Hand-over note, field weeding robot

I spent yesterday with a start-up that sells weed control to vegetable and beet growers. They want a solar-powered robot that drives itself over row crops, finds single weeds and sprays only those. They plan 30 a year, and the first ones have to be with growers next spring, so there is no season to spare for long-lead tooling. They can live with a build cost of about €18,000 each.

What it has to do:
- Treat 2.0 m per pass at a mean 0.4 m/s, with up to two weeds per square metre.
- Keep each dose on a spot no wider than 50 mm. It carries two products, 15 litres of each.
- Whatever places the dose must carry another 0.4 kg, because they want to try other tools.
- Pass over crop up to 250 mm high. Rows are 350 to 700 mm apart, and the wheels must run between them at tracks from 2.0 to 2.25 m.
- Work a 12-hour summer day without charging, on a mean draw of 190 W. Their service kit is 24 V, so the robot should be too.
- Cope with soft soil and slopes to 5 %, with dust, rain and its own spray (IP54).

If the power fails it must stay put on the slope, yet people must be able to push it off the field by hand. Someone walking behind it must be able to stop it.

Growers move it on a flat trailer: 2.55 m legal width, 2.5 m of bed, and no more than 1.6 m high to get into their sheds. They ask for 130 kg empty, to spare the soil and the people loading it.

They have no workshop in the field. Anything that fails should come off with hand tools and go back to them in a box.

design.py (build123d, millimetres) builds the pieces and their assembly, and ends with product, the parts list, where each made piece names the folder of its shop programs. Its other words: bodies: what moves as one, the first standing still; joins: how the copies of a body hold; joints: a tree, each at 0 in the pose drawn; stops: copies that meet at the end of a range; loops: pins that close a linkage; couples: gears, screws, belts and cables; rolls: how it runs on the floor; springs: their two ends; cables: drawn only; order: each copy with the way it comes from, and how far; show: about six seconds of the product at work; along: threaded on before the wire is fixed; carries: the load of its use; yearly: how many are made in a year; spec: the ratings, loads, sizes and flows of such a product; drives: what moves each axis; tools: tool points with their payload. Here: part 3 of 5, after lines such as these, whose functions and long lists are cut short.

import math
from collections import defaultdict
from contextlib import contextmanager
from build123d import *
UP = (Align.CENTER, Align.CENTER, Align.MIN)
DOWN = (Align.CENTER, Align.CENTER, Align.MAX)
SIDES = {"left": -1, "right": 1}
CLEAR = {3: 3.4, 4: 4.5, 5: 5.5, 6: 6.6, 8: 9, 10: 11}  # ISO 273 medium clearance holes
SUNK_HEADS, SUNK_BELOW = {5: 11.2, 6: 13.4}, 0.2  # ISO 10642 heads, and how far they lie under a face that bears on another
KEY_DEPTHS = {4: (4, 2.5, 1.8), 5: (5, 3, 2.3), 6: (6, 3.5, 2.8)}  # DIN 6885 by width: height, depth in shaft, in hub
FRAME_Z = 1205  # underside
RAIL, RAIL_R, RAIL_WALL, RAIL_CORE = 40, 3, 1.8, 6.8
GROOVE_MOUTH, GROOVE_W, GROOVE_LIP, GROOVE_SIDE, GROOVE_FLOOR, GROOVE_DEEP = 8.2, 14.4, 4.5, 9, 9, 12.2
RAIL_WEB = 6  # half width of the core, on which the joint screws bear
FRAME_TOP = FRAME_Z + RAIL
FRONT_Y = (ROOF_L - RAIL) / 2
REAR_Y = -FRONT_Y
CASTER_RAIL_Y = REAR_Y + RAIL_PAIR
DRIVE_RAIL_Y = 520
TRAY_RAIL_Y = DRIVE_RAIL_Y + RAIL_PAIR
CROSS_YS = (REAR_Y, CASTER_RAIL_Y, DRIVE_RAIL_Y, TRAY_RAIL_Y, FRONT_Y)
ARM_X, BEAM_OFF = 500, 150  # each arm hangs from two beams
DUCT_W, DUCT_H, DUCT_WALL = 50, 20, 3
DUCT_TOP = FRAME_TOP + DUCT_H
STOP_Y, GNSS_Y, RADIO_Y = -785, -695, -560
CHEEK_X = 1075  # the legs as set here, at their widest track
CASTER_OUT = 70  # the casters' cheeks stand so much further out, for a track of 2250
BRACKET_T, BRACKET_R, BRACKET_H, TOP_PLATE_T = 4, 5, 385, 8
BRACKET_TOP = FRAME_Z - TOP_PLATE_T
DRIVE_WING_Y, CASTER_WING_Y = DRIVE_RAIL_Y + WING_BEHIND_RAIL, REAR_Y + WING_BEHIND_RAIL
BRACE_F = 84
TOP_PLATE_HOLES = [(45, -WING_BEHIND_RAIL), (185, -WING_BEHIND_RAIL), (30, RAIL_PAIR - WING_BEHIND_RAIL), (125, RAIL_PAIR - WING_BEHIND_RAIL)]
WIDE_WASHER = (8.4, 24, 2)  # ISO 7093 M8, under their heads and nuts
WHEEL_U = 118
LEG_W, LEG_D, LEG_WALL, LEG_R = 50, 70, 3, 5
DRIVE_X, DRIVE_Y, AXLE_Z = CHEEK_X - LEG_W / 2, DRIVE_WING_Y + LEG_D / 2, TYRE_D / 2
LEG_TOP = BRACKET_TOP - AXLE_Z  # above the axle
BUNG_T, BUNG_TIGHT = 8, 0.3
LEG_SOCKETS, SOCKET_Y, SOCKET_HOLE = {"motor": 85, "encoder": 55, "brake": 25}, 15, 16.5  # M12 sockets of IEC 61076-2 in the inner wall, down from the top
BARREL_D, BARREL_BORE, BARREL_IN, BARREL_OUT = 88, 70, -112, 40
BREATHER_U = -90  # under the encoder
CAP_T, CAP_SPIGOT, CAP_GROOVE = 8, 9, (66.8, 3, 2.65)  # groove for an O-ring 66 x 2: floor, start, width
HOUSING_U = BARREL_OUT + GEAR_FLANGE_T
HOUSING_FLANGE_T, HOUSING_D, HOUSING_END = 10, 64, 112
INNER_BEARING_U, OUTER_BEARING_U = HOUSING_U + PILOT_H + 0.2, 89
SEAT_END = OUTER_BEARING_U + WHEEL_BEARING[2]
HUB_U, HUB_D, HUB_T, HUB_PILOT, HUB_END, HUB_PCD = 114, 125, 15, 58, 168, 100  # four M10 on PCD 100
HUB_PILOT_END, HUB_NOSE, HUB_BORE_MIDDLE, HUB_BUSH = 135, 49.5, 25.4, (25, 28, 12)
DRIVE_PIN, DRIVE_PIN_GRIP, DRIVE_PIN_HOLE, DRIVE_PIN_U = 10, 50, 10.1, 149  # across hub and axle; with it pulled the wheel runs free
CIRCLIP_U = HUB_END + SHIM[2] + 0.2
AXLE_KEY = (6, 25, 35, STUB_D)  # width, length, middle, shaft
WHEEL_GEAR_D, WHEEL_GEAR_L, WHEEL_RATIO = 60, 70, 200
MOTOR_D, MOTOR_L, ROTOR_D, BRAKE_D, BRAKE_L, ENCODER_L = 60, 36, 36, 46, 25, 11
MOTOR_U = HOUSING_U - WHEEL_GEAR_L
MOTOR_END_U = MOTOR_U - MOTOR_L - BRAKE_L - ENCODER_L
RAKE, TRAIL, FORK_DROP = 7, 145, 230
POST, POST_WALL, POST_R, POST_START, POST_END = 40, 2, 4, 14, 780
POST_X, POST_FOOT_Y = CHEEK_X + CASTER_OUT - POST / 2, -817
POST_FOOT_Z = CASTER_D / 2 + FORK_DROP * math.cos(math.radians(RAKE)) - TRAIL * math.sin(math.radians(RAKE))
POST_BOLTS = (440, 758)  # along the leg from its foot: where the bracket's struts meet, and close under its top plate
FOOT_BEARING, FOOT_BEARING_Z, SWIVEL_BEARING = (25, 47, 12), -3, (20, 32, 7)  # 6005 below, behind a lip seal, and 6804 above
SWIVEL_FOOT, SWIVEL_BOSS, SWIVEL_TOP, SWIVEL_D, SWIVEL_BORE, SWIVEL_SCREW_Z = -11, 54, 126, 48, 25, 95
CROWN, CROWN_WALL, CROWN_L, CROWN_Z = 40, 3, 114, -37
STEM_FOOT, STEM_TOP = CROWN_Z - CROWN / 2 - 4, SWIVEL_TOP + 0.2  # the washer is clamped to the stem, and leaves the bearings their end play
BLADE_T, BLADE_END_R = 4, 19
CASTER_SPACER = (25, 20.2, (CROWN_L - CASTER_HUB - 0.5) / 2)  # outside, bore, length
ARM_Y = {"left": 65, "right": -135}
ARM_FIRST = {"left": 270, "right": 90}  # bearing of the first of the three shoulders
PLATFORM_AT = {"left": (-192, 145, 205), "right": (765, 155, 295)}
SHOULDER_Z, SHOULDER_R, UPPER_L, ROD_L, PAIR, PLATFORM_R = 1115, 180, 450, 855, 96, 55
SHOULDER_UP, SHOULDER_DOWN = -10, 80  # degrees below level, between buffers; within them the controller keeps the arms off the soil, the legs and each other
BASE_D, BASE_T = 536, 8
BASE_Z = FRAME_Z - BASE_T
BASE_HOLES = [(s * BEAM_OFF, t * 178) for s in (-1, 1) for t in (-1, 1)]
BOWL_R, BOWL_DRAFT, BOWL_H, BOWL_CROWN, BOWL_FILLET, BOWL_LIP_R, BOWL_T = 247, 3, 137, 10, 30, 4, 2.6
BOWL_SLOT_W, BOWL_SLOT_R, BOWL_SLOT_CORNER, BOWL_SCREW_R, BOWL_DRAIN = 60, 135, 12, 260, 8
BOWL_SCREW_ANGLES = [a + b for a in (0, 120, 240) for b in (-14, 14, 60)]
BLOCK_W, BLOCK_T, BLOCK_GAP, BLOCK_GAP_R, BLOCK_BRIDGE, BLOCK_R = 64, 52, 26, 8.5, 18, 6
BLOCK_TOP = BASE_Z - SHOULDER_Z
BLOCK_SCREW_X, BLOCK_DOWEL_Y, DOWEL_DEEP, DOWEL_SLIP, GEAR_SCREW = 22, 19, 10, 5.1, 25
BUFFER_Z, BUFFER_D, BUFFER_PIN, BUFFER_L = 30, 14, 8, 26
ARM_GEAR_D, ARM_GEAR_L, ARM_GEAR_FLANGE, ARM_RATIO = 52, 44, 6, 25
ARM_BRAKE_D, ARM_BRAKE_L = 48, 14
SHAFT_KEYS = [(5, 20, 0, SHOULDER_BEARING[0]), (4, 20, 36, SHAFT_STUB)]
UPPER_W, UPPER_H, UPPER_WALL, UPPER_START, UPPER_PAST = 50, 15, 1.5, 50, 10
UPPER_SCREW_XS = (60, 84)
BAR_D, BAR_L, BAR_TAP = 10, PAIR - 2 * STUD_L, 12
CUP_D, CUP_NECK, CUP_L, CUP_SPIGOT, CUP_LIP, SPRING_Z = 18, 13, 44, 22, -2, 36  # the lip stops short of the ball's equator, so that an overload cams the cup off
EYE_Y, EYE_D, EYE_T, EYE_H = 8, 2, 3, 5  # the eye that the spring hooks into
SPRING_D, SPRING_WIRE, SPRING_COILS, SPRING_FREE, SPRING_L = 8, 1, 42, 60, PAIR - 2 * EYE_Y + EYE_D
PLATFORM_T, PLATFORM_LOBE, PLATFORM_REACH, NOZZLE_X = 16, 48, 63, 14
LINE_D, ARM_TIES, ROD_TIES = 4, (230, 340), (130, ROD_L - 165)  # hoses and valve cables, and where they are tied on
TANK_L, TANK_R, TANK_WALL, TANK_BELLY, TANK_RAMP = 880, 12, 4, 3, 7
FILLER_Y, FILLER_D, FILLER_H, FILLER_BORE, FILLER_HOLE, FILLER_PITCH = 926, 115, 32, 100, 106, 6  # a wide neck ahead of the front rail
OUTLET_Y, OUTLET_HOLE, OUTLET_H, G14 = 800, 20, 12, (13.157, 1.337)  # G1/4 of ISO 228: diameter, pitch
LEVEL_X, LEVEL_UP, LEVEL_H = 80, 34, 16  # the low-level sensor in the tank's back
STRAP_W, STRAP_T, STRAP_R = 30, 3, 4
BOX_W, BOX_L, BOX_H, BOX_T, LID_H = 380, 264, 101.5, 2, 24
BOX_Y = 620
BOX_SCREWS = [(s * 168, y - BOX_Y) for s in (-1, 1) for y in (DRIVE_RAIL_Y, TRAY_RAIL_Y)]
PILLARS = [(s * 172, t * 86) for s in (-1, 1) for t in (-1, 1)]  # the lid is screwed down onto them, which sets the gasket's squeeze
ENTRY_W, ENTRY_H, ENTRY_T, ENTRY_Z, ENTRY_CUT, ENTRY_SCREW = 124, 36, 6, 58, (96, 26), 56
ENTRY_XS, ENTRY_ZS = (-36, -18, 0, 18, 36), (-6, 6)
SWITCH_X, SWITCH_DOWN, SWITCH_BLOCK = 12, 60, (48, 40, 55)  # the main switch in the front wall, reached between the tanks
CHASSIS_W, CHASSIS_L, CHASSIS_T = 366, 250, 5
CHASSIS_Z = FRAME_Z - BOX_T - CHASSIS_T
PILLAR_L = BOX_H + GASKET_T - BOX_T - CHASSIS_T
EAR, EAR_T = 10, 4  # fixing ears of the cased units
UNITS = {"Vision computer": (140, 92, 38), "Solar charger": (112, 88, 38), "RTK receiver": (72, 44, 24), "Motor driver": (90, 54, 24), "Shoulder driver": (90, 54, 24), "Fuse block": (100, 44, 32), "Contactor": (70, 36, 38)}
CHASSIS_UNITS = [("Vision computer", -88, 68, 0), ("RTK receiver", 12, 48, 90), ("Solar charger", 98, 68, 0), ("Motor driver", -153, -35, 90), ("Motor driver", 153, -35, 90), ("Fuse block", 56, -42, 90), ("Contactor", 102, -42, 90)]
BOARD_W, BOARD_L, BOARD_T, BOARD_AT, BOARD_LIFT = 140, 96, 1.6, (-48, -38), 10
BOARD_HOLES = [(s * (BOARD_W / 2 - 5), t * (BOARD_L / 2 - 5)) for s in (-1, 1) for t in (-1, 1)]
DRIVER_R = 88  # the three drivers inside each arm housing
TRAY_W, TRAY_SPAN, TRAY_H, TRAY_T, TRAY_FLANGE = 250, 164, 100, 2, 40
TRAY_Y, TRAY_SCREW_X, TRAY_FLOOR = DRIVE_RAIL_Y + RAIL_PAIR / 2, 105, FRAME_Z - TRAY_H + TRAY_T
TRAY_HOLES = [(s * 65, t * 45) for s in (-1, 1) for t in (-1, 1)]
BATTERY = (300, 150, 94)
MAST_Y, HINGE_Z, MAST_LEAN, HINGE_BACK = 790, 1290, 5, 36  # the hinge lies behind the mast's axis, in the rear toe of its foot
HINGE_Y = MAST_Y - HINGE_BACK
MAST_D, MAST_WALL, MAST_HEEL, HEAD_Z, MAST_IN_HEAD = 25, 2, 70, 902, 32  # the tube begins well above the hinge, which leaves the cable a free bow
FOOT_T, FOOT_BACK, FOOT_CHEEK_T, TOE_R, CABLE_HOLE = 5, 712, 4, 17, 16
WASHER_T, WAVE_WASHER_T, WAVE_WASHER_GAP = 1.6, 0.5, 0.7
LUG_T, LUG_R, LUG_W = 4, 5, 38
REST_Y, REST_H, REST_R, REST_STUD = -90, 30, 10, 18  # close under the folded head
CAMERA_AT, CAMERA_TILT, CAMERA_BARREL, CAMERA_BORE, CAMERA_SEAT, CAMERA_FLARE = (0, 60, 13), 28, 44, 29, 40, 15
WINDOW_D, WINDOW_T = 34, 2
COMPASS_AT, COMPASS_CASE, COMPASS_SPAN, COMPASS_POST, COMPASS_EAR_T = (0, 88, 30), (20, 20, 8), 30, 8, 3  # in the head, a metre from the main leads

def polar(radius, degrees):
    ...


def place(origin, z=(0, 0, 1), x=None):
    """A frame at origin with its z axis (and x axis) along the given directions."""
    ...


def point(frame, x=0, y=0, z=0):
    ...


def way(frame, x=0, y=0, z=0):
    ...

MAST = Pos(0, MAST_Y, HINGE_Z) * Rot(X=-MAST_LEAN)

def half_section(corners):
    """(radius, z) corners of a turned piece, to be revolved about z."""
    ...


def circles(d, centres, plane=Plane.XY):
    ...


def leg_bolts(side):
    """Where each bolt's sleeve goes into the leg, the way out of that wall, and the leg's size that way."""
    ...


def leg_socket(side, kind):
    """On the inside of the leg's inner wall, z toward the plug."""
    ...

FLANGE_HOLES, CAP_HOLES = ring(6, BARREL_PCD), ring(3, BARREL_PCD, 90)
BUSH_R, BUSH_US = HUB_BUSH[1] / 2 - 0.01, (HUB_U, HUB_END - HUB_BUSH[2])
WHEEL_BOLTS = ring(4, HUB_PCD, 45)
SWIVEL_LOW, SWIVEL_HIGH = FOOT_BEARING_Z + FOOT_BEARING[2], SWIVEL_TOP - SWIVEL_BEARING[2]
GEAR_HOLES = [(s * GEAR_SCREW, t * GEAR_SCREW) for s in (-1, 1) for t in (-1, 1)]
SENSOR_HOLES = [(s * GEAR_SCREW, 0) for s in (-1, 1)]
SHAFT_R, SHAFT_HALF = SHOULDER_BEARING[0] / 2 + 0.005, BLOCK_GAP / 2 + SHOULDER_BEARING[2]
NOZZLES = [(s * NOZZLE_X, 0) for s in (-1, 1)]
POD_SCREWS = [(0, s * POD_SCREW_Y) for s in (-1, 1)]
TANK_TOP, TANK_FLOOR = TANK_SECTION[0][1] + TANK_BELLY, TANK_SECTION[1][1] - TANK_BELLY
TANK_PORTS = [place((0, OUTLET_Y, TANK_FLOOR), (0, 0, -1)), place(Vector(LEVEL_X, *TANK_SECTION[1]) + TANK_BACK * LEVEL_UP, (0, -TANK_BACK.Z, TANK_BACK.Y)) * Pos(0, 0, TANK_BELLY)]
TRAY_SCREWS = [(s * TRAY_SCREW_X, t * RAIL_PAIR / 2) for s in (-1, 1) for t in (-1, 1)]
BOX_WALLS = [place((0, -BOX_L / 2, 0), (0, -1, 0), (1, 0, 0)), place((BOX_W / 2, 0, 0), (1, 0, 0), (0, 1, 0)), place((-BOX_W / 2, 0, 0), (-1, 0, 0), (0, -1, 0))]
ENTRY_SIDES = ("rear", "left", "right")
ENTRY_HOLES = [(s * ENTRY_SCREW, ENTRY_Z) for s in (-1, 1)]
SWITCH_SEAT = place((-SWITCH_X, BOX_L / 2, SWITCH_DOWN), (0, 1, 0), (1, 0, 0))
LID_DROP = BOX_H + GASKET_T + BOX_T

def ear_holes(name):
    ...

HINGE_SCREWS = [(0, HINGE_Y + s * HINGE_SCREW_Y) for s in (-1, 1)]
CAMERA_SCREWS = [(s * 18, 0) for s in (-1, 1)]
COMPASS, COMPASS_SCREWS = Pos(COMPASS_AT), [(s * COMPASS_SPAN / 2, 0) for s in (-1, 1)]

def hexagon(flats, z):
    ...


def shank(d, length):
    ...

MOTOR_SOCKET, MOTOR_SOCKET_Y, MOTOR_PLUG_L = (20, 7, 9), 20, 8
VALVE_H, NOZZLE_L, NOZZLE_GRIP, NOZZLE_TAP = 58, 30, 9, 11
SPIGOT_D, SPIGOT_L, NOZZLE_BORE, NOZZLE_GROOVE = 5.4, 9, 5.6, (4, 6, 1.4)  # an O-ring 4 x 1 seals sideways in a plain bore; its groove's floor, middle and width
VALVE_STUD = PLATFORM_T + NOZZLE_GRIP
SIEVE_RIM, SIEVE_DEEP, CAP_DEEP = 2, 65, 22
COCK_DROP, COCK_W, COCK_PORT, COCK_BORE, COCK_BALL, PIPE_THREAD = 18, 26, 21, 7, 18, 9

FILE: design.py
def make_tank_cock():
    """About its ball: the tank above, the strainer toward -x, the drain's tail toward +x."""
    with BuildPart() as cock:
        Box(COCK_W, COCK_W, COCK_W)
        fillet(cock.edges().filter_by(Axis.Y), 5)
        extrude(hexagon(19, COCK_DROP), -6)
        Cylinder(G14[0] / 2, COCK_DROP + PIPE_THREAD, align=UP)
        with Locations(place((-COCK_PORT, 0, 0), (1, 0, 0))):
            Cylinder(10, COCK_PORT, align=UP)
            Cylinder(5, 2 * COCK_PORT + 14, align=UP)
            Cylinder(G14[0] / 2, PIPE_THREAD + 1, align=UP, mode=Mode.SUBTRACT)
            Cylinder(COCK_BORE / 2, 2 * COCK_PORT + 14, align=UP, mode=Mode.SUBTRACT)
        Cylinder(COCK_BORE / 2, COCK_DROP + PIPE_THREAD, align=UP, mode=Mode.SUBTRACT)
        Sphere(COCK_BALL / 2 + 0.05, mode=Mode.SUBTRACT)
        extrude(circles(6.1, [(0, 0)], Plane.XZ), -COCK_W, mode=Mode.SUBTRACT)
    return cock.part


def make_cock_handle():
    """With its L-ported ball, which is drawn open to the pump; a quarter turn one way drains the tank, the other way shuts it."""
    with BuildPart() as handle:
        Sphere(COCK_BALL / 2)
        extrude(circles(6, [(0, 0)], Plane.XZ), -COCK_W / 2 - 4)
        with BuildSketch(Plane.XZ.offset(-COCK_W / 2 - 2)):
            SlotOverall(40, 10)
        extrude(amount=-12)
        with Locations(place((0, 0, -2), (0, 0, 1)), place((2, 0, 0), (-1, 0, 0))):
            Cylinder(COCK_BORE / 2, COCK_BALL, align=UP, mode=Mode.SUBTRACT)
    return handle.part


STRAINER_L, STRAINER_TAIL = 34, 14


def make_suction_strainer():
    """Along z from its thread's shoulder. The screen lies in the bowl toward -y, which unscrews; both are drawn as one with it."""
    with BuildPart() as strainer:
        revolve(half_section([(2, -PIPE_THREAD), (G14[0] / 2, -PIPE_THREAD), (G14[0] / 2, 0), (10, 0), (10, STRAINER_L), (3, STRAINER_L), (3, STRAINER_L + STRAINER_TAIL), (2, STRAINER_L + STRAINER_TAIL)]), Axis.Z)
        with Locations(place((0, 4, STRAINER_L / 2), (0, -1, 0))):
            Cylinder(13, 46, align=UP)
            with Locations((0, 0, 2)):
                Cylinder(10, 41, align=UP, mode=Mode.SUBTRACT)
    return strainer.part


def make_level_sensor():
    """Its prism stands in the liquid."""
    tip = -OUTLET_H - TANK_WALL - 5
    with BuildPart() as sensor:
        revolve(half_section([(0, tip), (4, tip + 4), (4, -PIPE_THREAD), (G14[0] / 2, -PIPE_THREAD), (G14[0] / 2, 0), (6, 0), (6, LEVEL_H - 2), (3, LEVEL_H), (0, LEVEL_H)]), Axis.Z)
        extrude(hexagon(19, 0), 7)
    return sensor.part


PUMP_AXIS, PUMP_HEAD_W, PUMP_HEAD_Y, PUMP_TOP = 30, 54, 42, 58
ACCUMULATOR_D, ACCUMULATOR_L, ACCUMULATOR_NECK, ACCUMULATOR_WALL, ACCUMULATOR_R, ACCUMULATOR_Z = 64, 70, 8, 5, 16, 36
ACCUMULATOR_PORT = place((-PUMP_HEAD_W / 2, PUMP_HEAD_Y, ACCUMULATOR_Z), (-1, 0, 0))


def make_pump():
    """Along y on its foot: the inlet points to +x, and the head's outlet is tapped on top and, for the accumulator, toward -x."""
    with BuildPart() as pump:
        Box(40, 110, 8, align=UP)
        with Locations(place((0, -62, PUMP_AXIS), (0, 1, 0))):
            Cylinder(23, 86, align=UP)
        with Locations((0, PUMP_HEAD_Y, 2)):
            Box(PUMP_HEAD_W, 40, PUMP_TOP - 2, align=UP)
        with Locations(place((PUMP_HEAD_W / 2, PUMP_HEAD_Y, PUMP_AXIS), (1, 0, 0))):
            Cylinder(3, 16, align=UP)
            Hole(2, 29)
        with Locations((0, PUMP_HEAD_Y, PUMP_TOP)):
            CounterBoreHole(2, 5, 9, PUMP_TOP - PUMP_AXIS)
        with Locations(ACCUMULATOR_PORT):
            CounterBoreHole(2, G14[0] / 2, PIPE_THREAD + 1, PUMP_HEAD_W / 2)  # G1/4
        extrude(circles(5, [(0, y) for x, y in TRAY_HOLES[:2]]), 8, mode=Mode.SUBTRACT)
    return pump.part


def make_regulator():
    """With its fine filter and a tail for each arm."""
    with BuildPart() as regulator:
        Cylinder(5, 8, align=DOWN)
        extrude(hexagon(24, 0), 6)
        Cylinder(13, 22, align=UP)
        with Locations((0, 0, 18)):
            Cylinder(10, 10, align=DOWN, mode=Mode.SUBTRACT)  # filter chamber
            Cylinder(2, 26, align=DOWN, mode=Mode.SUBTRACT)
        with Locations((-7, 0, 22), (7, 0, 22)):
            Cylinder(2, 10, align=UP)
            Hole(1.2, 10)
    return regulator.part


def make_accumulator():
    """Along z from the shoulder of its G1/4 thread. It feeds the valves between the pump's runs; diaphragm and air valve are left out."""
    with BuildPart() as accumulator:
        with Locations((0, 0, ACCUMULATOR_NECK)):
            Cylinder(ACCUMULATOR_D / 2, ACCUMULATOR_L - ACCUMULATOR_NECK, align=UP)
        fillet(accumulator.edges().filter_by(GeomType.CIRCLE), ACCUMULATOR_R)
        add(offset(accumulator.part, -ACCUMULATOR_WALL, mode=Mode.PRIVATE), mode=Mode.SUBTRACT)
        extrude(hexagon(22, 0), ACCUMULATOR_NECK)
        Cylinder(G14[0] / 2, PIPE_THREAD, align=DOWN)
        with Locations((0, 0, -PIPE_THREAD)):
            Cylinder(2, ACCUMULATOR_L / 2, align=UP, mode=Mode.SUBTRACT)
    return accumulator.part


# ---- Electrics
def make_battery():
    with BuildPart() as battery:
        Box(*BATTERY, align=UP)
        fillet(battery.edges().filter_by(Axis.Z), 8)
        with Locations((-BATTERY[0] / 2, 0, BATTERY[2] / 2)):
            Box(16, 30, 36, align=(Align.MAX, Align.CENTER, Align.CENTER))  # keyed plug
        extrude(circles(5, TRAY_HOLES), 10, mode=Mode.SUBTRACT)
    return battery.part


PLUG_H = 8


def make_unit(name):
    """A cased unit on two ears, with a row of plugs on top and, if it runs warm, fins."""
    length, width, height = UNITS[name]
    with BuildPart() as unit:
        with BuildSketch():
            RectangleRounded(length, min(width, 30), 3)
            add(circles(CLEAR[4], ear_holes(name)), mode=Mode.SUBTRACT)
        extrude(amount=EAR_T)
        Box(length - 2 * EAR - 2, width, height, align=UP)
        if width > 50:
            with Locations(*[(0, s * y, height) for s in (-1, 1) for y in range(13, width // 2 - 2, 6)]):
                Box(length, 3, 6, align=DOWN, mode=Mode.SUBTRACT)
        with Locations((0, 0, height)):
            Box(length - 2 * EAR - 10, 14, PLUG_H, align=UP)
    return unit.part


def make_cable_entry(side):
    """A frame in two halves with ten slit grommets. The plugs pass the box's cut-out, and the frame is closed round their cables."""
    with BuildPart() as entry:
        with BuildSketch():
            RectangleRounded(ENTRY_W, ENTRY_H, 5)
            add(circles(CLEAR[4], [(x, 0) for x, z in ENTRY_HOLES]), mode=Mode.SUBTRACT)
            for d, spot in PIERCED[side]:
                add(circles(d, [spot]), mode=Mode.SUBTRACT)
        extrude(amount=ENTRY_T)
        extrude(circles(10, [(x, z) for x in ENTRY_XS for z in ENTRY_ZS], Plane.XY.offset(ENTRY_T)), -2, mode=Mode.SUBTRACT)
        with Locations((0, 0, ENTRY_T)):
            Box(ENTRY_CUT[0], 0.6, 1, mode=Mode.SUBTRACT)  # the halves' seam
    return entry.part


SWITCH_NECK, SWITCH_PLATE_T = 12, 8


def make_switch_plate():
    """The main switch's front, with its gasket and its neck through the wall."""
    with BuildPart() as plate:
        with BuildSketch():
            RectangleRounded(SWITCH_BLOCK[0], SWITCH_BLOCK[0], 4)
        extrude(amount=SWITCH_PLATE_T)
        Cylinder(STOP_D / 2, SWITCH_NECK, align=DOWN)
        Cylinder(5.05, SWITCH_PLATE_T, align=UP, mode=Mode.SUBTRACT)
    return plate.part


def make_switch_knob():
    with BuildPart() as knob:
        revolve(half_section([(0, 0.1), (5, 0.1), (5, SWITCH_PLATE_T + 0.1), (19, SWITCH_PLATE_T + 0.1), (17, SWITCH_PLATE_T + 6), (0, SWITCH_PLATE_T + 6)]), Axis.Z)
        with BuildSketch(Plane.XY.offset(SWITCH_PLATE_T + 5)):
            SlotOverall(40, 10, rotation=90)
        extrude(amount=17)
    return knob.part


def make_switch_contacts():
    """Its ring nut holds it on the neck; the terminals are shrouded."""
    with BuildPart() as contacts:
        Box(*SWITCH_BLOCK, align=DOWN)
        fillet(contacts.edges().filter_by(Axis.Z), 3)
        Hole(STOP_D / 2, SWITCH_NECK)
    return contacts.part


SOCKET_THREAD, SOCKET_FACE, SOCKET_TAIL, PLUG_REACH, PLUG_L = 16, 10, 13, 8.5, 55


def make_leg_socket():
    """Fitted from inside the leg, against whose wall its flange seals at z = 0."""
    with BuildPart() as socket:
        revolve(half_section([(0, -SOCKET_TAIL), (5, -SOCKET_TAIL), (5, -9), (7, -9), (7, -3), (10, -3), (10, 0), (SOCKET_THREAD / 2, 0), (SOCKET_THREAD / 2, SOCKET_FACE), (6, SOCKET_FACE), (6, 1), (0, 1)]), Axis.Z)
    return socket.part


def make_socket_nut():
    with BuildPart() as nut:
        extrude(hexagon(19, 0), 3)
        Hole(SOCKET_THREAD / 2)
    return nut.part


def make_cable_plug():
    """Its ring, body and pins are drawn as one."""
    with BuildPart() as plug:
        revolve(half_section([(0, 0), (6, 0), (6, PLUG_REACH), (10, PLUG_REACH), (10, PLUG_REACH + 14), (9.5, PLUG_REACH + 14), (9.5, PLUG_L - 12), (6, PLUG_L), (0, PLUG_L)]), Axis.Z)
    return plug.part


def make_grommet():
    """Slit, so that it is laid round the cable after the plug has passed the hole."""
    with BuildPart() as grommet:
        Cylinder(CABLE_HOLE / 2, FOOT_T + DUCT_WALL, align=DOWN)
        with Locations((0, 0, 0.5), (0, 0, -FOOT_T - DUCT_WALL - 0.5)):
            Cylinder(CABLE_HOLE / 2 + 1.5, 1)
        Hole(4.5)
    return grommet.part


AERIAL_TAIL = 14


def make_aerial(d, neck):
    """A dome on a stalk with an M12 x 1 bulkhead thread."""
    with BuildPart() as aerial:
        with BuildSketch(Plane.XZ):
            with BuildLine():
                Polyline((0, 80), (0, -AERIAL_TAIL), (6, -AERIAL_TAIL), (6, 0), (11, 0), (11, 4), (8, 6), (8, neck - 4), (d / 2, neck), (d / 2, 80 - d / 2))
                RadiusArc((d / 2, 80 - d / 2), (0, 80), -d / 2)
            make_face()
        revolve(axis=Axis.Z)
    return aerial.part


STOP_D, STOP_COLLAR, STOP_COLLAR_H, STOP_HEAD, STOP_HEAD_H, STOP_RISE, STOP_TRAVEL = 22, 29.5, 11, 40, 19, 39, 5
STOP_PANEL, STOP_NECK, STOP_NUT, STOP_NUT_H, STOP_DEEP, STOP_BLOCK_W, STOP_BLOCK_L, STOP_GLAND = 2, 13, 29, 6, 47, 32, 42, 16


def make_stop_body():
    with BuildPart() as body:
        Cylinder(STOP_COLLAR / 2, STOP_COLLAR_H, align=UP)
        fillet(body.edges().group_by(Axis.Z)[-1], 1.2)
        Cylinder(STOP_D / 2, STOP_NECK, align=DOWN)
        with Locations((0, 0, STOP_COLLAR_H)):
            Cylinder(0.41 * STOP_D + 0.15, 2 * STOP_TRAVEL + 2, mode=Mode.SUBTRACT)  # the head's stem slides here
    return body.part


def make_stop_head():
    with BuildPart() as head:
        with Locations((0, 0, STOP_RISE)):
            Cylinder(STOP_HEAD / 2, STOP_HEAD_H, align=DOWN)
        fillet(head.edges().group_by(Axis.Z)[-1], 0.5 * STOP_HEAD_H)
        fillet(head.edges().group_by(Axis.Z)[0], 1.5)
        with Locations((0, 0, STOP_COLLAR_H - 0.8)):
            Cylinder(0.41 * STOP_D, STOP_RISE - STOP_COLLAR_H - 2, align=UP)
        with BuildSketch(Plane.XY.offset(STOP_RISE)):  # arrows that show the way to turn
            for a in (0, 120, 240):
                SlotArc(CenterArc((0, 0), 0.19 * STOP_HEAD, a, 60), 0.035 * STOP_HEAD)
                with Locations(Location((*polar(0.19 * STOP_HEAD, a), 0), (0, 0, a + 30))):
                    RegularPolygon(0.07 * STOP_HEAD, 3)
        extrude(amount=-0.7, mode=Mode.SUBTRACT)
    return head.part


def make_stop_nut():
    with BuildPart() as nut:
        with Locations((0, 0, -STOP_PANEL - STOP_NUT_H / 2)):
            Cylinder(STOP_NUT / 2, STOP_NUT_H)
            with PolarLocations(STOP_NUT / 2, 12):
                Cylinder(0.05 * STOP_NUT, STOP_NUT_H, mode=Mode.SUBTRACT)
            Cylinder(STOP_D / 2, STOP_NUT_H, mode=Mode.SUBTRACT)
    return nut.part


def make_stop_contacts():
    """Both contacts in a closed case that seals on the body's end, with a cable gland toward +y."""
    with BuildPart() as contacts:
        with Locations((0, 0, -STOP_NECK)):
            Box(STOP_BLOCK_W, STOP_BLOCK_L, STOP_DEEP - STOP_NECK, align=DOWN)
        fillet(contacts.edges().filter_by(Axis.Z), 5)
        with Locations(place((0, STOP_BLOCK_L / 2, 12 - STOP_DEEP), (0, 1, 0))):
            Cylinder(7.5, STOP_GLAND, align=UP)
    return contacts.part


def make_mast_rest():
    with BuildPart() as rest:
        revolve(half_section([*shank(6, REST_STUD), (12.5, 0), (REST_R, REST_H), (0, REST_H)]), Axis.Z)
    return rest.part


def make_stay_pin():
    """Its two locking balls are left out."""
    with BuildPart() as pin:
        revolve(half_section([*shank(6, 22), (5, 0), (5, 2), (13, 4), (15, 8), (15, 15), (10, 20), (3, 20), (3, 23), (0, 23)]), Axis.Z)
    return pin.part


def make_drive_pin():
    """With its T handle along x and the button on top; its two locking balls are left out."""
    with BuildPart() as pin:
        revolve(half_section([*shank(DRIVE_PIN, DRIVE_PIN_GRIP + 9.6), (7, 0), (7, 2.5), (4, 2.5), (4, 21.5), (0, 21.5)]), Axis.Z)
        with BuildSketch(Plane.XY.offset(2.5)):
            SlotOverall(40, 15)
        extrude(amount=15)
    return pin.part


CAMERA_H = 38


def make_camera():
    """Drawn from its flange, with the lens toward -z."""
    with BuildPart() as camera:
        with BuildSketch():
            SlotCenterToCenter(36, 8)
            add(circles(CLEAR[3], CAMERA_SCREWS), mode=Mode.SUBTRACT)
        extrude(amount=3)
        Box(29, 29, CAMERA_H, align=UP)
        Cylinder(CAMERA_BORE / 2 - 0.3, CAMERA_SEAT - WINDOW_T - 2, align=DOWN)
    return camera.part


def make_compass():
    """A potted case on two ears."""
    with BuildPart() as compass:
        with BuildSketch():
            SlotCenterToCenter(COMPASS_SPAN, COMPASS_POST)
            add(circles(CLEAR[3], COMPASS_SCREWS), mode=Mode.SUBTRACT)
        extrude(amount=COMPASS_EAR_T)
        Box(*COMPASS_CASE, align=UP)
    return compass.part


def make_camera_window():
    with BuildPart() as window:
        Cylinder(WINDOW_D / 2, WINDOW_T, align=UP)
    return window.part


# ================================================================ Putting it together
PLACES, BODIES, SLOT_NUTS = defaultdict(list), defaultdict(list, frame=[]), defaultdict(list)
JOINS, JOINTS, LOOPS, COUPLES, SPRINGS, STOPS, DRIVES, TOOLS, CABLES, WHEELS = ([] for _ in range(10))
STEPS = [[]]  # the order of assembly; a group that is being built aside lies on top
ABOVE, BELOW, AHEAD, BEHIND = Vector(0, 0, 1), Vector(0, 0, -1), Vector(0, 1, 0), Vector(0, -1, 0)
FLIP = Rot(X=180)


def new(name, frame, body="frame"):
    """One more copy of a piece; gives the copy's name."""
    PLACES[name].append(frame)
    BODIES[body].append(f"{name}-{len(PLACES[name])}")
    return BODIES[body][-1]


def step(copies, side=None, travel=60, **more):
    STEPS[-1].append({"put": copies, **({"from": side, "travel": travel} if side else {}), **more})
    return copies


def put(name, frame, side=None, travel=60, body="frame", **more):
    return step([new(name, frame, body)], side, travel, **more)[0]


def drive_in(name, frames, travel=30, body="frame"):
    """Screws, nuts or pins that all go in along their own z."""
    return step([new(name, frame, body) for frame in frames], way(frames[0], z=1), travel)


@contextmanager
def group(name, side=None, travel=60):
    STEPS.append([])
    yield
    steps = STEPS.pop()
    STEPS[-1].append({"group": name, "steps": steps})
    step(["@" + name], side, travel)


def join(how, first, *others):
    JOINS.extend([first, other, how] for other in others)


def hinge(name, on, moves, frame, **more):
    JOINTS.append({"name": name, "type": "hinge", "on": on, "moves": moves, "at": frame.position, "axis": way(frame, z=1), **more})


def bearing(name, frame, outer, inner, side, travel=30):
    """Both rings of a bearing, each on its body."""
    return step([new(f"{name} outer ring", frame, outer), new(f"{name} inner ring", frame, inner)], side, travel)


def key_place(shaft, key):
    width, _, middle, d = key
    return shaft * place((d / 2 - KEY_DEPTHS[width][1], 0, middle), (1, 0, 0), (0, 0, 1))


def rail_screws(name, spots, clamped, top=False):
    """Screws through `clamped` mm into slot nuts. spots: (x, y, rail), the rail being ("x", its y) or ("y", its x)."""
    face, out = (FRAME_TOP, 1) if top else (FRAME_Z, -1)
    for x, y, rail in spots:
        SLOT_NUTS[rail].append(place((x, y, face - out * GROOVE_LIP), (0, 0, out), (1, 0, 0) if rail[0] == "x" else (0, 1, 0)))
    return drive_in(name, [place((x, y, face + out * clamped), (0, 0, out)) for x, y, _ in spots], 45)


def across(points):
    """Spots on the rails that run across the robot."""
    return [(x, y, ("x", round(y))) for x, y in points]


def build_bracket(kind, name, side, wing_y):
    """Three pieces, TIG welded, then coated."""
    corner = Vector(side * (CHEEK_X + CASTER_OUT * (kind == "caster")), wing_y, BRACKET_TOP)
    inward = (-side, 0, 0)
    plate = put("Bracket top plate" if kind == "drive" else "Caster top plate", place(corner + (0, 0, TOP_PLATE_T * (side > 0)), (0, 0, -side), inward))
    fold = put(f"{kind.capitalize()} bracket {name}", Pos(corner), BELOW)
    brace = put("Bracket brace" if kind == "drive" else "Caster brace", place(corner + (0, BRACE_F + BRACKET_T * (side > 0), 0), (0, -side, 0), inward), Vector(-side, 0, -1))
    join("weld", plate, fold, brace)
    join("weld", fold, brace)


def hang_bracket(side, wing_y):
    rail_screws("Rail screw M8x18", across((side * (CHEEK_X - s), wing_y + f) for s, f in TOP_PLATE_HOLES), TOP_PLATE_T)


def bolt_leg(name, seats, size, **way_in):
    """Bolts through the bracket and a leg of that size, with a wide washer at each end. seats: on the leg, under the nuts."""
    heads = [seat * Pos(0, 0, -size - BRACKET_T) * FLIP for seat in seats]
    drive_in("Leg washer", heads)
    drive_in(name, [head * Pos(0, 0, WIDE_WASHER[2]) for head in heads], 100)
    for piece, z in (("Leg washer", 0), ("Lock nut M8", WIDE_WASHER[2])):
        step([new(piece, seat * Pos(0, 0, z)) for seat in seats], **(way_in or {"side": way(seats[0], z=1), "travel": 30}))


def axle_frame(side):
    """z outward along a drive axle, y up."""
    return place((side * DRIVE_X, DRIVE_Y, AXLE_Z), (side, 0, 0), (0, side, 0))

def build_drive_leg(name, side):
    axle, wheel, rotor = axle_frame(side), f"{name} drive wheel", f"{name} wheel rotor"
    out = way(axle, z=1)

    def at(u):
        return axle * Pos(0, 0, u)

    with group(f"{name} drive bracket", BELOW):
        build_bracket("drive", name, side, DRIVE_WING_Y)
    hang_bracket(side, DRIVE_WING_Y)
    leg = Pos(axle.position)
    bolts = [leg * place(spot, wall) for spot, wall, _ in leg_bolts(side)]
    pairs = (("Leg", bolts[:2], LEG_D), ("Cheek", bolts[2:], LEG_W))
    motor, sockets = at(MOTOR_U), {kind: leg * leg_socket(side, kind) for kind in LEG_SOCKETS}
    with group(f"{name} drive leg", -out, 260):
        barrel = put("Barrel", axle)
        tube = put(f"Drive leg {name}", leg, ABOVE)
        join("weld", barrel, tube)
        for kind, socket in sockets.items():  # lowered into the leg on their leads
            put(f"{kind.capitalize()} socket", socket, path=[out * (SOCKET_FACE + 1), ABOVE * (LEG_SOCKETS[kind] + 20)])
            drive_in("Socket nut", [socket * Pos(0, 0, LEG_WALL)])
        for kind, pair, size in pairs:
            drive_in(f"{kind} sleeve", [b * Pos(0, 0, LEG_WALL - size) for b in pair], 80)
        join("press", tube, put("Leg bung", leg * Pos(0, 0, LEG_TOP - BUNG_T), ABOVE, 20))
        drive_in("Barrel breather", [axle * place((0, -BARREL_D / 2, BREATHER_U), (0, -1, 0))])
        output, stator, spinner = new("Wheel gearbox output", at(HOUSING_U), wheel), new("Wheel motor stator", motor), new("Wheel motor rotor", motor, rotor)
        step([new("Wheel gearbox", at(HOUSING_U)), output, stator, spinner, new("Wheel brake", at(MOTOR_U - MOTOR_L)), new("Wheel brake disc", at(MOTOR_U - MOTOR_L - 4.1), rotor),
              new("Wheel motor encoder", at(MOTOR_U - MOTOR_L - BRAKE_L))], out, 160)
        with group(f"{name} wheel bearing housing", out):
            housing = put("Bearing housing", axle)
            with group(f"{name} axle", -out, 150):
                shaft = put("Wheel axle", axle, body=wheel)
                for u, side_in in ((INNER_BEARING_U, -out), (OUTER_BEARING_U, out)):
                    join("press", shaft, bearing("Wheel bearing", at(u), "frame", wheel, side_in, 95)[1])
                put("Key 6x25", key_place(axle, AXLE_KEY), way(axle, x=1), 20, wheel)
            join("glue", shaft, put("Seal sleeve", at(SEAT_END), out, 80, wheel))
            join("press", housing, put("Wheel seal", at(HOUSING_END - 1) * FLIP, out, 80))
        drive_in("Barrel screw", [at(HOUSING_U + HOUSING_FLANGE_T) * Pos(p) for p in FLANGE_HOLES], 70)
        put("Harness plug", at(MOTOR_END_U) * Pos(0, MOTOR_SOCKET_Y, 0), -out, 40)
        with group(f"{name} barrel cap", -out):
            put("Barrel cap", at(BARREL_IN))
            put("Cap O-ring", at(BARREL_IN + CAP_GROOVE[1] + CAP_GROOVE[2] / 2), out, 20)
        drive_in("Cap screw M5x16", [at(BARREL_IN - CAP_T) * Pos(p) * FLIP for p in CAP_HOLES])
    for kind, pair, size in pairs:
        bolt_leg(f"{kind} bolt", pair, size)
    for kind, socket in sockets.items():
        drive_in(f"{kind.capitalize()} plug", [socket * Pos(0, 0, SOCKET_FACE - PLUG_REACH)])
    with group(f"{name} hub", out, 70):
        hub = put("Wheel hub", axle, body=wheel)
        for u, side_in in zip(BUSH_US, (-out, out)):
            join("press", hub, put("Hub bush", at(u), side_in, 20, wheel))
    put("Hub shim", at(HUB_END), out, body=wheel)
    put("Hub circlip", at(CIRCLIP_U), out, body=wheel)
    tyre = new("Drive tyre", place(point(axle, z=WHEEL_U), (1, 0, 0), (0, 0, -1)) * Rot(Z=-2), wheel)
    step([new("Drive rim", at(WHEEL_U), wheel), tyre], out, 140)
    drive_in("Wheel bolt", [at(HUB_U + HUB_T + 3) * Pos(p) for p in WHEEL_BOLTS], 60, wheel)
    pin, pull = axle * place((0, HUB_NOSE / 2, DRIVE_PIN_U), (0, 1, 0), (1, 0, 0)), DRIVE_PIN_GRIP + 10
    drive_in("Drive pin", [pin], pull, f"{name} drive pin")

    # With both pins pulled the hubs turn on their bushes and the robot is pushed by hand. Hub and axle stand here as one body
    JOINTS.append({"name": f"{name} drive pin", "type": "slide", "on": wheel, "moves": f"{name} drive pin", "at": pin.position, "axis": way(pin, z=1), "range": [0, pull], "comes_out": True})
    turning = place(axle.position, (-1, 0, 0))
    hinge(wheel, "frame", wheel, turning)
    hinge(rotor, "frame", rotor, place(motor.position, (-1, 0, 0)))
    COUPLES.append({"follows": rotor, "drive": wheel, "ratio": WHEEL_RATIO, "between": [spinner, output], "unit": True})
    DRIVES.append({"joint": wheel, "by": [stator, spinner], "rated": 49, "peak": 107, "speed": 90, "brake": True})
    WHEELS.append([wheel, tyre])


def build_caster(name, side):
    foot = Pos(side * POST_X, POST_FOOT_Y, POST_FOOT_Z) * Rot(X=-RAKE)
    leg = foot * Rot(Z=180 * (side > 0))  # the sleeves' wide holes face inward
    fork, wheel, up, out = f"{name} caster fork", f"{name} caster wheel", way(foot, z=1), Vector(side, 0, 0)
    hub = foot * place((0, -TRAIL, -FORK_DROP), (1, 0, 0), (0, 1, 0))
    with group(f"{name} caster bracket", BELOW):
        build_bracket("caster", name, side, CASTER_WING_Y)
    hang_bracket(side, CASTER_WING_Y)
    with group(f"{name} caster leg", -up, 400):
        tube = put("Caster leg", leg)
        join("press", tube, put("Leg plug", leg * Pos(0, 0, POST_END), up))
        drive_in("Caster leg sleeve", [leg * place((POST_WALL - POST / 2, 0, z), (1, 0, 0)) for z in POST_BOLTS], 50)
        with group(f"{name} fork", -up, 140):
            crown = put("Fork crown", foot * Pos(0, 0, CROWN_Z), body=fork)
            join("weld", crown, put("Caster stem", foot, up, 80, fork))  # MAG fillets above and below the crown
            for s in (-1, 1):
                join("weld", crown, put("Fork blade", foot * place((s * CROWN_L / 2 - BLADE_T * (s < 0), 0, CROWN_Z), (1, 0, 0), (0, 1, 0)), Vector(s, 0, 0), body=fork))
            with group(f"{name} swivel cartridge", up, 150):
                housing = put("Swivel housing", leg)
                for kind, z, side_in in (("Foot bearing", FOOT_BEARING_Z, -up), ("Swivel bearing", SWIVEL_HIGH, up)):
                    join("press", housing, bearing(kind, foot * Pos(0, 0, z), "frame", fork, side_in)[0])
                join("press", housing, put("Swivel seal", foot * Pos(0, 0, SWIVEL_FOOT + 0.5), -up))
            put("Stem washer", foot * Pos(0, 0, STEM_TOP), up, body=fork)
            drive_in("Axle screw, thread lock", [foot * Pos(0, 0, STEM_TOP + 2)], body=fork)
        for s in (-1, 1):
            drive_in("Button screw M5x8", [leg * place((s * POST / 2, 0, SWIVEL_SCREW_Z), (s, 0, 0))])
    bolt_leg("Caster leg bolt", [place(point(foot, -side * POST / 2, 0, z), -out) for z in POST_BOLTS], POST, path=[-out * 30, AHEAD * 260])
    with group(f"{name} caster wheel with axle", BEHIND, 260):
        tyre = new("Caster tyre", hub, wheel)
        step([new("Caster rim", hub, wheel), new("Caster bearings", hub, wheel), tyre])
        put("Caster axle", hub, out, 130, fork)
        for frame in (hub, hub * FLIP):
            drive_in("Caster spacer", [frame * Pos(0, 0, CROWN_L / 2 - CASTER_SPACER[2])], body=fork)
    for frame in (hub, hub * FLIP):
        drive_in("Axle screw, thread lock", [frame * Pos(0, 0, CROWN_L / 2 + BLADE_T)], body=fork)
    hinge(f"{name} caster swivel", "frame", fork, foot)
    hinge(wheel, fork, wheel, place(hub.position, (-1, 0, 0)))
    WHEELS.append([wheel, tyre])


def arm_centre(name):
    return Vector(SIDES[name] * ARM_X, ARM_Y[name], 0)


def shoulder_frame(name, k):
    """x outward, y along the shaft toward the gearbox, z up."""
    return Pos(arm_centre(name)) * Rot(Z=ARM_FIRST[name] + 120 * k) * Pos(SHOULDER_R, 0, SHOULDER_Z)


def wrist_frame(name, k, platform):
    return Pos(platform) * Rot(Z=ARM_FIRST[name] + 120 * k) * Pos(PLATFORM_R, 0, 0)


def shoulder_angle(name, k, platform):
    """Degrees below level at which that upper arm stands when the platform is at the given place."""
    x, y, z = (shoulder_frame(name, k).inverse() * wrist_frame(name, k, platform)).position
    reach = (x * x + y * y + z * z + UPPER_L**2 - ROD_L**2) / (2 * UPPER_L)
    return math.degrees(math.atan2(-z, x) - math.acos(reach / math.hypot(x, z)))


def upper_frame(name, k):
    return shoulder_frame(name, k) * Rot(Y=shoulder_angle(name, k, PLATFORM_AT[name]))


def rod_frame(name, k, s):
    """From the elbow's ball on side s down the rod; y points to the pair's other rod."""
    top, bottom = point(upper_frame(name, k), UPPER_L, s * PAIR / 2), point(wrist_frame(name, k, PLATFORM_AT[name]), y=s * PAIR / 2)
    along, inward = (bottom - top).normalized(), way(upper_frame(name, k), y=-s)
    return place(top, along, inward.cross(along))


ALONG_Y = place((0, 0, 0), (0, 1, 0), (1, 0, 0))  # turns a piece's z onto a frame's y


def driver_frame(name, k):
    return Pos(arm_centre(name)) * Rot(Z=ARM_FIRST[name] + 120 * k) * place((DRIVER_R, 0, BASE_Z), BELOW, (0, 1, 0))


def fit_unit(name, frame):
    unit = put(name, frame, way(frame, z=1))
    drive_in("Button screw M4x8", [frame * Pos(x, y, EAR_T) for x, y in ear_holes(name)], 60)
    return unit


def fit_crossbar(frame, body, *hosts):
    """A bonded bar along the frame's y, with a ball stud in each end."""
    join("glue", put("Crossbar", frame * ALONG_Y, way(frame, y=1), 80, body), *hosts)
    for s in (-1, 1):
        drive_in("Ball stud", [frame * place((0, s * BAR_L / 2, 0), (0, s, 0))], 20, body)


def build_shoulder(name, k):
    """A module that is built and tried on the bench, then dowelled and screwed to the base."""
    fixed, upper, angle = shoulder_frame(name, k), upper_frame(name, k), shoulder_angle(name, k, PLATFORM_AT[name])
    arm, rotor, joint = f"{name} upper arm {k + 1}", f"{name} shoulder rotor {k + 1}", f"{name} shoulder {k + 1}"
    shaft, case, along = upper * ALONG_Y, fixed * ALONG_Y, way(fixed, y=1)
    gear, sensor = case * Pos(0, 0, BLOCK_T / 2) * FLIP, case * Pos(0, 0, -BLOCK_T / 2) * FLIP
    motor = gear * Pos(0, 0, -ARM_GEAR_L)
    with group(f"{joint} module", BELOW):
        block = put("Shoulder block", fixed)
        join("press", block, *drive_in("Block dowel", [fixed * Pos(0, s * BLOCK_DOWEL_Y, BLOCK_TOP - 9) for s in (-1, 1)]))
        buffer = put("Shoulder buffer", fixed * Pos(0, -BUFFER_L / 2, BUFFER_Z) * ALONG_Y, BELOW, 80)
        join("press", block, put("Buffer pin", fixed * Pos(0, -25, BUFFER_Z) * ALONG_Y, along))
        hub = put("Arm hub", upper * place((0, 0, 0), (0, -1, 0), (1, 0, 0)), BELOW, 80, arm)
        with group(f"{joint} shaft", along, 80):
            spindle = put("Shoulder shaft", shaft, body=arm)
            put("Key 5x20", key_place(shaft, SHAFT_KEYS[0]), way(shaft, x=1), 20, arm)
        drive_in("Hub set screw", [upper * place((0, 0, -SHAFT_R - 10), BELOW)], body=arm)
        for z, side_in in ((BLOCK_GAP / 2, along), (-SHAFT_HALF, -along)):  # pressed home against the hub's bosses
            join("press", spindle, bearing("Shoulder bearing", case * Pos(0, 0, z), "frame", arm, side_in, 45)[1])
        put("Key 4x20", key_place(shaft, SHAFT_KEYS[1]), way(shaft, x=1), 20, arm)
        output, stator, spinner = new("Shoulder gearbox output", shaft * Pos(0, 0, BLOCK_T / 2) * FLIP, arm), new("Shoulder motor stator", motor), new("Shoulder motor rotor", motor, rotor)
        back = motor * Pos(0, 0, -MOTOR_L)
        step([new("Shoulder gearbox", gear), output, stator, spinner, new("Shoulder brake", back), new("Shoulder brake disc", back * Pos(0, 0, -4.1), rotor),
              new("Shoulder motor encoder", back * Pos(0, 0, -ARM_BRAKE_L)), new("Shoulder motor cover", back)], along)
        drive_in("Cap screw M5x16", [case * Pos(x, y, BLOCK_T / 2 + ARM_GEAR_FLANGE) for x, y in GEAR_HOLES], 125)
        magnet = new("Output encoder magnet", sensor, arm)
        step([new("Output encoder", sensor), magnet], -along, 30)
        join("glue", spindle, magnet)
        drive_in("Cap screw M5x16", [sensor * Pos(x, y, 4) for x, y in SENSOR_HOLES])
    drive_in("Block screw", [fixed * Pos(s * BLOCK_SCREW_X, 0, BLOCK_TOP + BASE_T - SUNK_BELOW) for s in (-1, 1)])
    with group(arm + " with elbow", way(upper, x=1)):
        tube = put("Upper arm", upper, body=arm)
        plug = put("Elbow plug", upper * Pos(UPPER_L, 0, 0), way(upper, x=1), body=arm)
        join("glue", tube, plug)
        fit_crossbar(upper * Pos(UPPER_L, 0, 0), arm, tube, plug)
    drive_in("Arm bolt", [upper * place((x, 0, -UPPER_H / 2), BELOW) for x in UPPER_SCREW_XS], body=arm)
    drive_in("Lock nut M5", [upper * Pos(x, 0, UPPER_H / 2) for x in UPPER_SCREW_XS], 15, arm)
    join("tie", tube, *step([new("Arm cable tie", upper * place((x, 0, 0), (1, 0, 0), BELOW), arm) for x in ARM_TIES], in_place="tied"))

    low, high = round(SHOULDER_UP - angle, 2), round(SHOULDER_DOWN - angle, 2)
    hinge(joint, "frame", arm, case, range=[low, high])
    hinge(rotor, "frame", rotor, place(motor.position, along))
    STOPS.extend({"joint": joint, "at": end, "between": [hub, buffer]} for end in (low, high))
    COUPLES.append({"follows": rotor, "drive": joint, "ratio": ARM_RATIO, "between": [spinner, output], "unit": True})
    DRIVES.append({"joint": joint, "by": [stator, spinner], "rated": 7, "peak": 20, "speed": 300, "brake": True})


def platform_frame(name):
    return Pos(PLATFORM_AT[name]) * Rot(Z=ARM_FIRST[name])


def rod_name(name, k, s):
    return f"{name} rod {k + 1}{'ab'[s > 0]}"


def build_platform(name, side_in):
    frame, body = platform_frame(name), f"{name} platform"
    with group(body + " with valves", side_in, 30):
        plate = put("Platform", frame, body=body)
        for k in range(3):
            fit_crossbar(wrist_frame(name, k, PLATFORM_AT[name]), body, plate)
        drive_in("Spray valve", [frame * Pos(x, y, PLATFORM_T / 2) for x, y in NOZZLES], body=body)
        drive_in("Nozzle O-ring", [frame * place((x, y, PLATFORM_T / 2 - VALVE_STUD - NOZZLE_GROOVE[1]), BELOW) for x, y in NOZZLES], body=body)
        nozzles = drive_in("Nozzle", [frame * place((x, y, -PLATFORM_T / 2), BELOW) for x, y in NOZZLES], body=body)
        put("Valve hood", frame * Pos(0, 0, PLATFORM_T / 2), ABOVE, 70, body)
        drive_in("Tapping screw", [frame * place((x, y, PLATFORM_T / 2 - 3), BELOW) for x, y in POD_SCREWS], body=body)
    TOOLS.append({"on": nozzles[0], "at": point(frame, *NOZZLES[0], -PLATFORM_T / 2 - NOZZLE_L), "payload_kg": 0.4})


def build_arm(name):
    centre = arm_centre(name)
    with group(f"{name} delta head", BELOW):
        put("Arm base", Pos(centre + (0, 0, BASE_Z)) * Rot(Z=ARM_FIRST[name] - 90))
        for k in range(3):
            fit_unit("Shoulder driver", driver_frame(name, k))
        for k in range(3):
            build_shoulder(name, k)
    rail_screws("Rail screw M8x18", [(centre.X + x, centre.Y + y, ("y", round(centre.X + x))) for x, y in BASE_HOLES], BASE_T)
    bowl = Pos(centre + (0, 0, BASE_Z)) * Rot(Z=ARM_FIRST[name])
    put("Arm housing", bowl, BELOW, 160)
    heads = [bowl * place((*polar(BOWL_SCREW_R, a), -BOWL_T - WAVE_WASHER_GAP), BELOW) for a in BOWL_SCREW_ANGLES]
    drive_in("Spring washer", [head * Pos(0, 0, -WAVE_WASHER_T) for head in heads])
    drive_in("Button screw M5x10", heads)
    platform = f"{name} platform"
    for k in range(3):
        for s in (-1, 1):
            frame, rod = rod_frame(name, k, s), rod_name(name, k, s)
            with group(rod + " with cups", way(frame, y=-1), 20):
                tube = put("Rod", frame * Pos(0, 0, CUP_L), body=rod)
                for end in (frame, frame * Pos(0, 0, ROD_L) * Rot(Y=180)):
                    join("glue", tube, put("Rod cup", end, way(end, z=-1), 40, rod))
            if s > 0:
                join("tie", tube, *step([new("Rod cable tie", frame * Pos(0, 0, z), rod) for z in ROD_TIES], in_place="tied"))
            # The cups let the rods swing 55 degrees to each side, the buffers allow 47.2, and the controller uses 36; the balls stand here without a range
            JOINTS.append({"name": f"{name} elbow {rod[-2:]}", "type": "ball", "on": f"{name} upper arm {k + 1}", "moves": rod, "at": frame.position, "axis": way(frame, y=1)})
            wrist = point(frame, z=ROD_L)
            if k == 0 and s < 0:
                build_platform(name, way(frame, y=1))
                JOINTS.append({"name": f"{name} wrist", "type": "ball", "on": rod, "moves": platform, "at": wrist, "axis": way(frame, y=1)})
            else:
                LOOPS.append({"between": [rod, platform], "type": "ball", "at": wrist})
        for z in (SPRING_Z, ROD_L - SPRING_Z):  # a spring across each end of the pair pulls the cups onto their balls
            a, b = (point(rod_frame(name, k, s), 0, EYE_Y, z) for s in (-1, 1))
            along = (b - a).normalized()
            start, end = ((a + b + along * s * SPRING_L) / 2 for s in (-1, 1))
            spring = put("Rod spring", place(start, along), way(rod_frame(name, k, -1), x=1), 20, rod_name(name, k, -1))
            SPRINGS.append({"copy": spring, "from": [rod_name(name, k, -1), start], "to": [rod_name(name, k, 1), end]})


def cock_frame(side):
    return Pos(side * ARM_X, OUTLET_Y, TANK_FLOOR - OUTLET_H - COCK_DROP)


def strainer_frame(side):
    return cock_frame(side) * Pos(-COCK_PORT, 0, 0) * Rot(Y=-90)


def level_frame(side):
    return Pos(side * ARM_X, 0, 0) * TANK_PORTS[1] * Pos(0, 0, OUTLET_H)


def build_tank(name, side):
    x, cock, mouth = side * ARM_X, cock_frame(side), TANK_TOP + FILLER_H
    straps = [x + s * BEAM_OFF for s in (-1, 1)]
    with group(f"{name} tank", Vector(0, 1, -1), 200):
        tank = put("Tank", Pos(x, 0, 0))
        neck = put("Filler neck", Pos(x, FILLER_Y, TANK_TOP), ABOVE)
        join("weld", tank, neck, put("Tank outlet", Pos(x, OUTLET_Y, TANK_FLOOR), BELOW))  # spin welds
        with group(f"{name} tank cock with strainer", BELOW, 30):
            unit = step([new("Tank cock", cock), new("Tank cock handle", cock, f"{name} tank cock")])
            drive_in("Suction strainer", [strainer_frame(side)])
        hinge(f"{name} tank cock", "frame", f"{name} tank cock", cock * ALONG_Y, range=[-90, 90], holds_by=unit)
        join("weld", tank, put("Sensor boss", level_frame(side) * Pos(0, 0, -OUTLET_H) * FLIP, way(level_frame(side), z=1)))
        drive_in("Level sensor", [level_frame(side)])
        join("rests", neck, put("Filler sieve", Pos(x, FILLER_Y, mouth), ABOVE, SIEVE_DEEP + 5))
        put("Filler cap", Pos(x, FILLER_Y, mouth + SIEVE_RIM - CAP_DEEP), ABOVE)
        for s, strap in zip((-1, 1), straps):
            put("Tank strap", Pos(strap, 0, 0), Vector(s, 0, 0), TANK_L / 2)
    rail_screws("Rail screw M8x14", across((s, TRAY_RAIL_Y) for s in straps), STRAP_T)
    drive_in("Strap bolt", [place((s, FRONT_Y - RAIL_WEB, FRAME_Z + RAIL / 2), BEHIND) for s in straps], 55)
    drive_in("Lock nut M8", [place((s, FRONT_Y + RAIL / 2 + STRAP_T, FRAME_Z + RAIL / 2), AHEAD) for s in straps])


def pump_frame(s):
    return Pos(-ARM_X + s * TRAY_HOLES[-1][0], TRAY_Y, TRAY_FLOOR) * Rot(Z=180 * (s < 0))


def build_tray(side):
    """The battery rides on the right, the pumps on the left."""
    frame = Pos(side * ARM_X, TRAY_Y, FRAME_Z)
    with group(f"{'battery' if side > 0 else 'pump'} tray", BELOW, 120):
        put("Tray", frame)
        if side > 0:
            put("Battery", Pos(ARM_X, TRAY_Y, TRAY_FLOOR), ABOVE, 120)
        else:
            for name, s in SIDES.items():
                with group(f"{name} pump", ABOVE, 120):
                    put("Spray pump", pump_frame(s))
                    drive_in("Pressure regulator", [pump_frame(s) * Pos(0, PUMP_HEAD_Y, PUMP_TOP)])
                    drive_in("Accumulator", [pump_frame(s) * ACCUMULATOR_PORT])
        drive_in("Button screw M5x8", [frame * place((x, y, -TRAY_H), BELOW) for x, y in TRAY_HOLES])
    rail_screws("Rail screw M8x12", across((side * ARM_X + x, TRAY_Y + y) for x, y in TRAY_SCREWS), TRAY_T)


BOX = Pos(0, BOX_Y, FRAME_Z) * Rot(Y=180)
SWITCH = BOX * SWITCH_SEAT
BOARD = Pos(BOARD_AT[0], BOX_Y + BOARD_AT[1], CHASSIS_Z - BOARD_LIFT) * FLIP


def unit_frame(x, y, turn):
    return Pos(x, BOX_Y + y, CHASSIS_Z) * Rot(Z=turn) * FLIP


def build_control_box():
    with group("control box", BELOW, 120):
        box = put("Control box", BOX)
        corners = [BOX * Pos(x * BOX_W / 2, y * BOX_L / 2, 0) * Rot(Z=90 * k) for k, (x, y) in enumerate(((1, 1), (-1, 1), (-1, -1), (1, -1)))]
        join("glue", box, *step([new("Corner seal", corner) for corner in corners], in_place="poured"))
        for k, wall in enumerate(BOX_WALLS):
            frame = BOX * wall
            join("press", box, *drive_in("Clinch nut", [frame * Pos(x, z, -BOX_T) * FLIP for x, z in ENTRY_HOLES], 10))
            put(f"Cable entry {ENTRY_SIDES[k]}", frame * Pos(0, ENTRY_Z, 0), way(frame, z=1))
            drive_in("Button screw M4x12", [frame * Pos(x, z, ENTRY_T) for x, z in ENTRY_HOLES])
        with group("chassis", BELOW, 130):
            plate = put("Chassis plate", Pos(0, BOX_Y, CHASSIS_Z))
            join("press", plate, *step([new("Board standoff", BOARD * Pos(x, y, -BOARD_LIFT - CHASSIS_T)) for x, y in BOARD_HOLES], ABOVE, 30))
            step([new("Lid pillar", Pos(x, BOX_Y + y, CHASSIS_Z - PILLAR_L / 2)) for x, y in PILLARS], BELOW)
            drive_in("Pillar screw", [Pos(x, BOX_Y + y, CHASSIS_Z + CHASSIS_T) for x, y in PILLARS])  # with strong thread lock, so that the pillars stay when the lid comes off
            for name, *spot in CHASSIS_UNITS:
                fit_unit(name, unit_frame(*spot))
            put("Controller board", BOARD, BELOW)
            drive_in("Board screw", [BOARD * Pos(x, y, BOARD_T) for x, y in BOARD_HOLES])
        switch = step([new("Main switch plate", SWITCH), new("Main switch knob", SWITCH, "main switch")], AHEAD)
        put("Main switch contacts", SWITCH * Pos(0, 0, -BOX_T), path=[BEHIND * SWITCH_NECK, BELOW * 90])
    hinge("main switch", "frame", "main switch", SWITCH, range=[0, 90], holds_by=switch)
    drive_in("Box screw seal", [Pos(x, BOX_Y + y, CHASSIS_Z) * FLIP for x, y in BOX_SCREWS])  # the chassis plate is bedded on the box's roof in non-setting sealant
    rail_screws("Box screw", across((x, BOX_Y + y) for x, y in BOX_SCREWS), BOX_T + CHASSIS_T + 1)
    with group("box lid", BELOW):
        join("glue", put("Box lid", Pos(0, BOX_Y, FRAME_Z - LID_DROP)), put("Lid gasket", Pos(0, BOX_Y, FRAME_Z - LID_DROP + BOX_T), ABOVE))
    seats = [Pos(x, BOX_Y + y, FRAME_Z - LID_DROP) * FLIP for x, y in PILLARS]
    drive_in("Lid washer", seats)
    drive_in("Lid screw", [seat * Pos(0, 0, 1) for seat in seats])


def build_duct():
    def on_duct(y, z=0):
        return Pos(0, y, DUCT_TOP + z)

    step([new("Duct spacer", Pos(0, y, FRAME_TOP)) for y in CROSS_YS], ABOVE)
    with group("duct", ABOVE, 80):
        put("Duct", on_duct(0))
        body, head = new("Stop button body", on_duct(STOP_Y)), new("Stop button head", on_duct(STOP_Y), "stop button")
        step([body, head], ABOVE)
        put("Stop button nut", on_duct(STOP_Y, STOP_PANEL - DUCT_WALL), BELOW)
        put("Stop button contacts", on_duct(STOP_Y), BELOW)
        for name, y in (("GNSS aerial", GNSS_Y), ("Radio aerial", RADIO_Y)):
            put(name, on_duct(y), ABOVE)
            drive_in("Aerial nut", [on_duct(y, -DUCT_WALL) * FLIP])
        put("Mast rest", on_duct(REST_Y), ABOVE)
        drive_in("Lock nut M6", [on_duct(REST_Y, -DUCT_WALL) * FLIP])
    # The head latches when pressed and is freed by a twist; only the slide stands here
    JOINTS.append({"name": "stop button", "type": "slide", "on": "frame", "moves": "stop button", "at": point(on_duct(STOP_Y)), "axis": BELOW, "range": [0, STOP_TRAVEL], "holds_by": [body, head]})
    rail_screws("Rail screw M8x30", across([(0, REAR_Y), (0, CASTER_RAIL_Y)]), DUCT_H, top=True)
    put("Stay lug", on_duct(DRIVE_RAIL_Y), ABOVE)
    rail_screws("Rail screw M8x35", across([(0, DRIVE_RAIL_Y)]), DUCT_H + LUG_T, top=True)
    with group("mast foot", ABOVE):
        put("Mast foot", on_duct(0))
        put("Hinge block", on_duct(HINGE_Y, FOOT_T), ABOVE)
        drive_in("Hinge block screw", [on_duct(y, SUNK_BELOW) * FLIP for _, y in HINGE_SCREWS])
    rail_screws("Rail screw M8x35", across([(0, TRAY_RAIL_Y), (0, FRONT_Y)]), DUCT_H + FOOT_T, top=True)
    put("Grommet", on_duct(MAST_Y, FOOT_T), ABOVE, 30)


HEAD = MAST * Pos(0, 0, HEAD_Z)
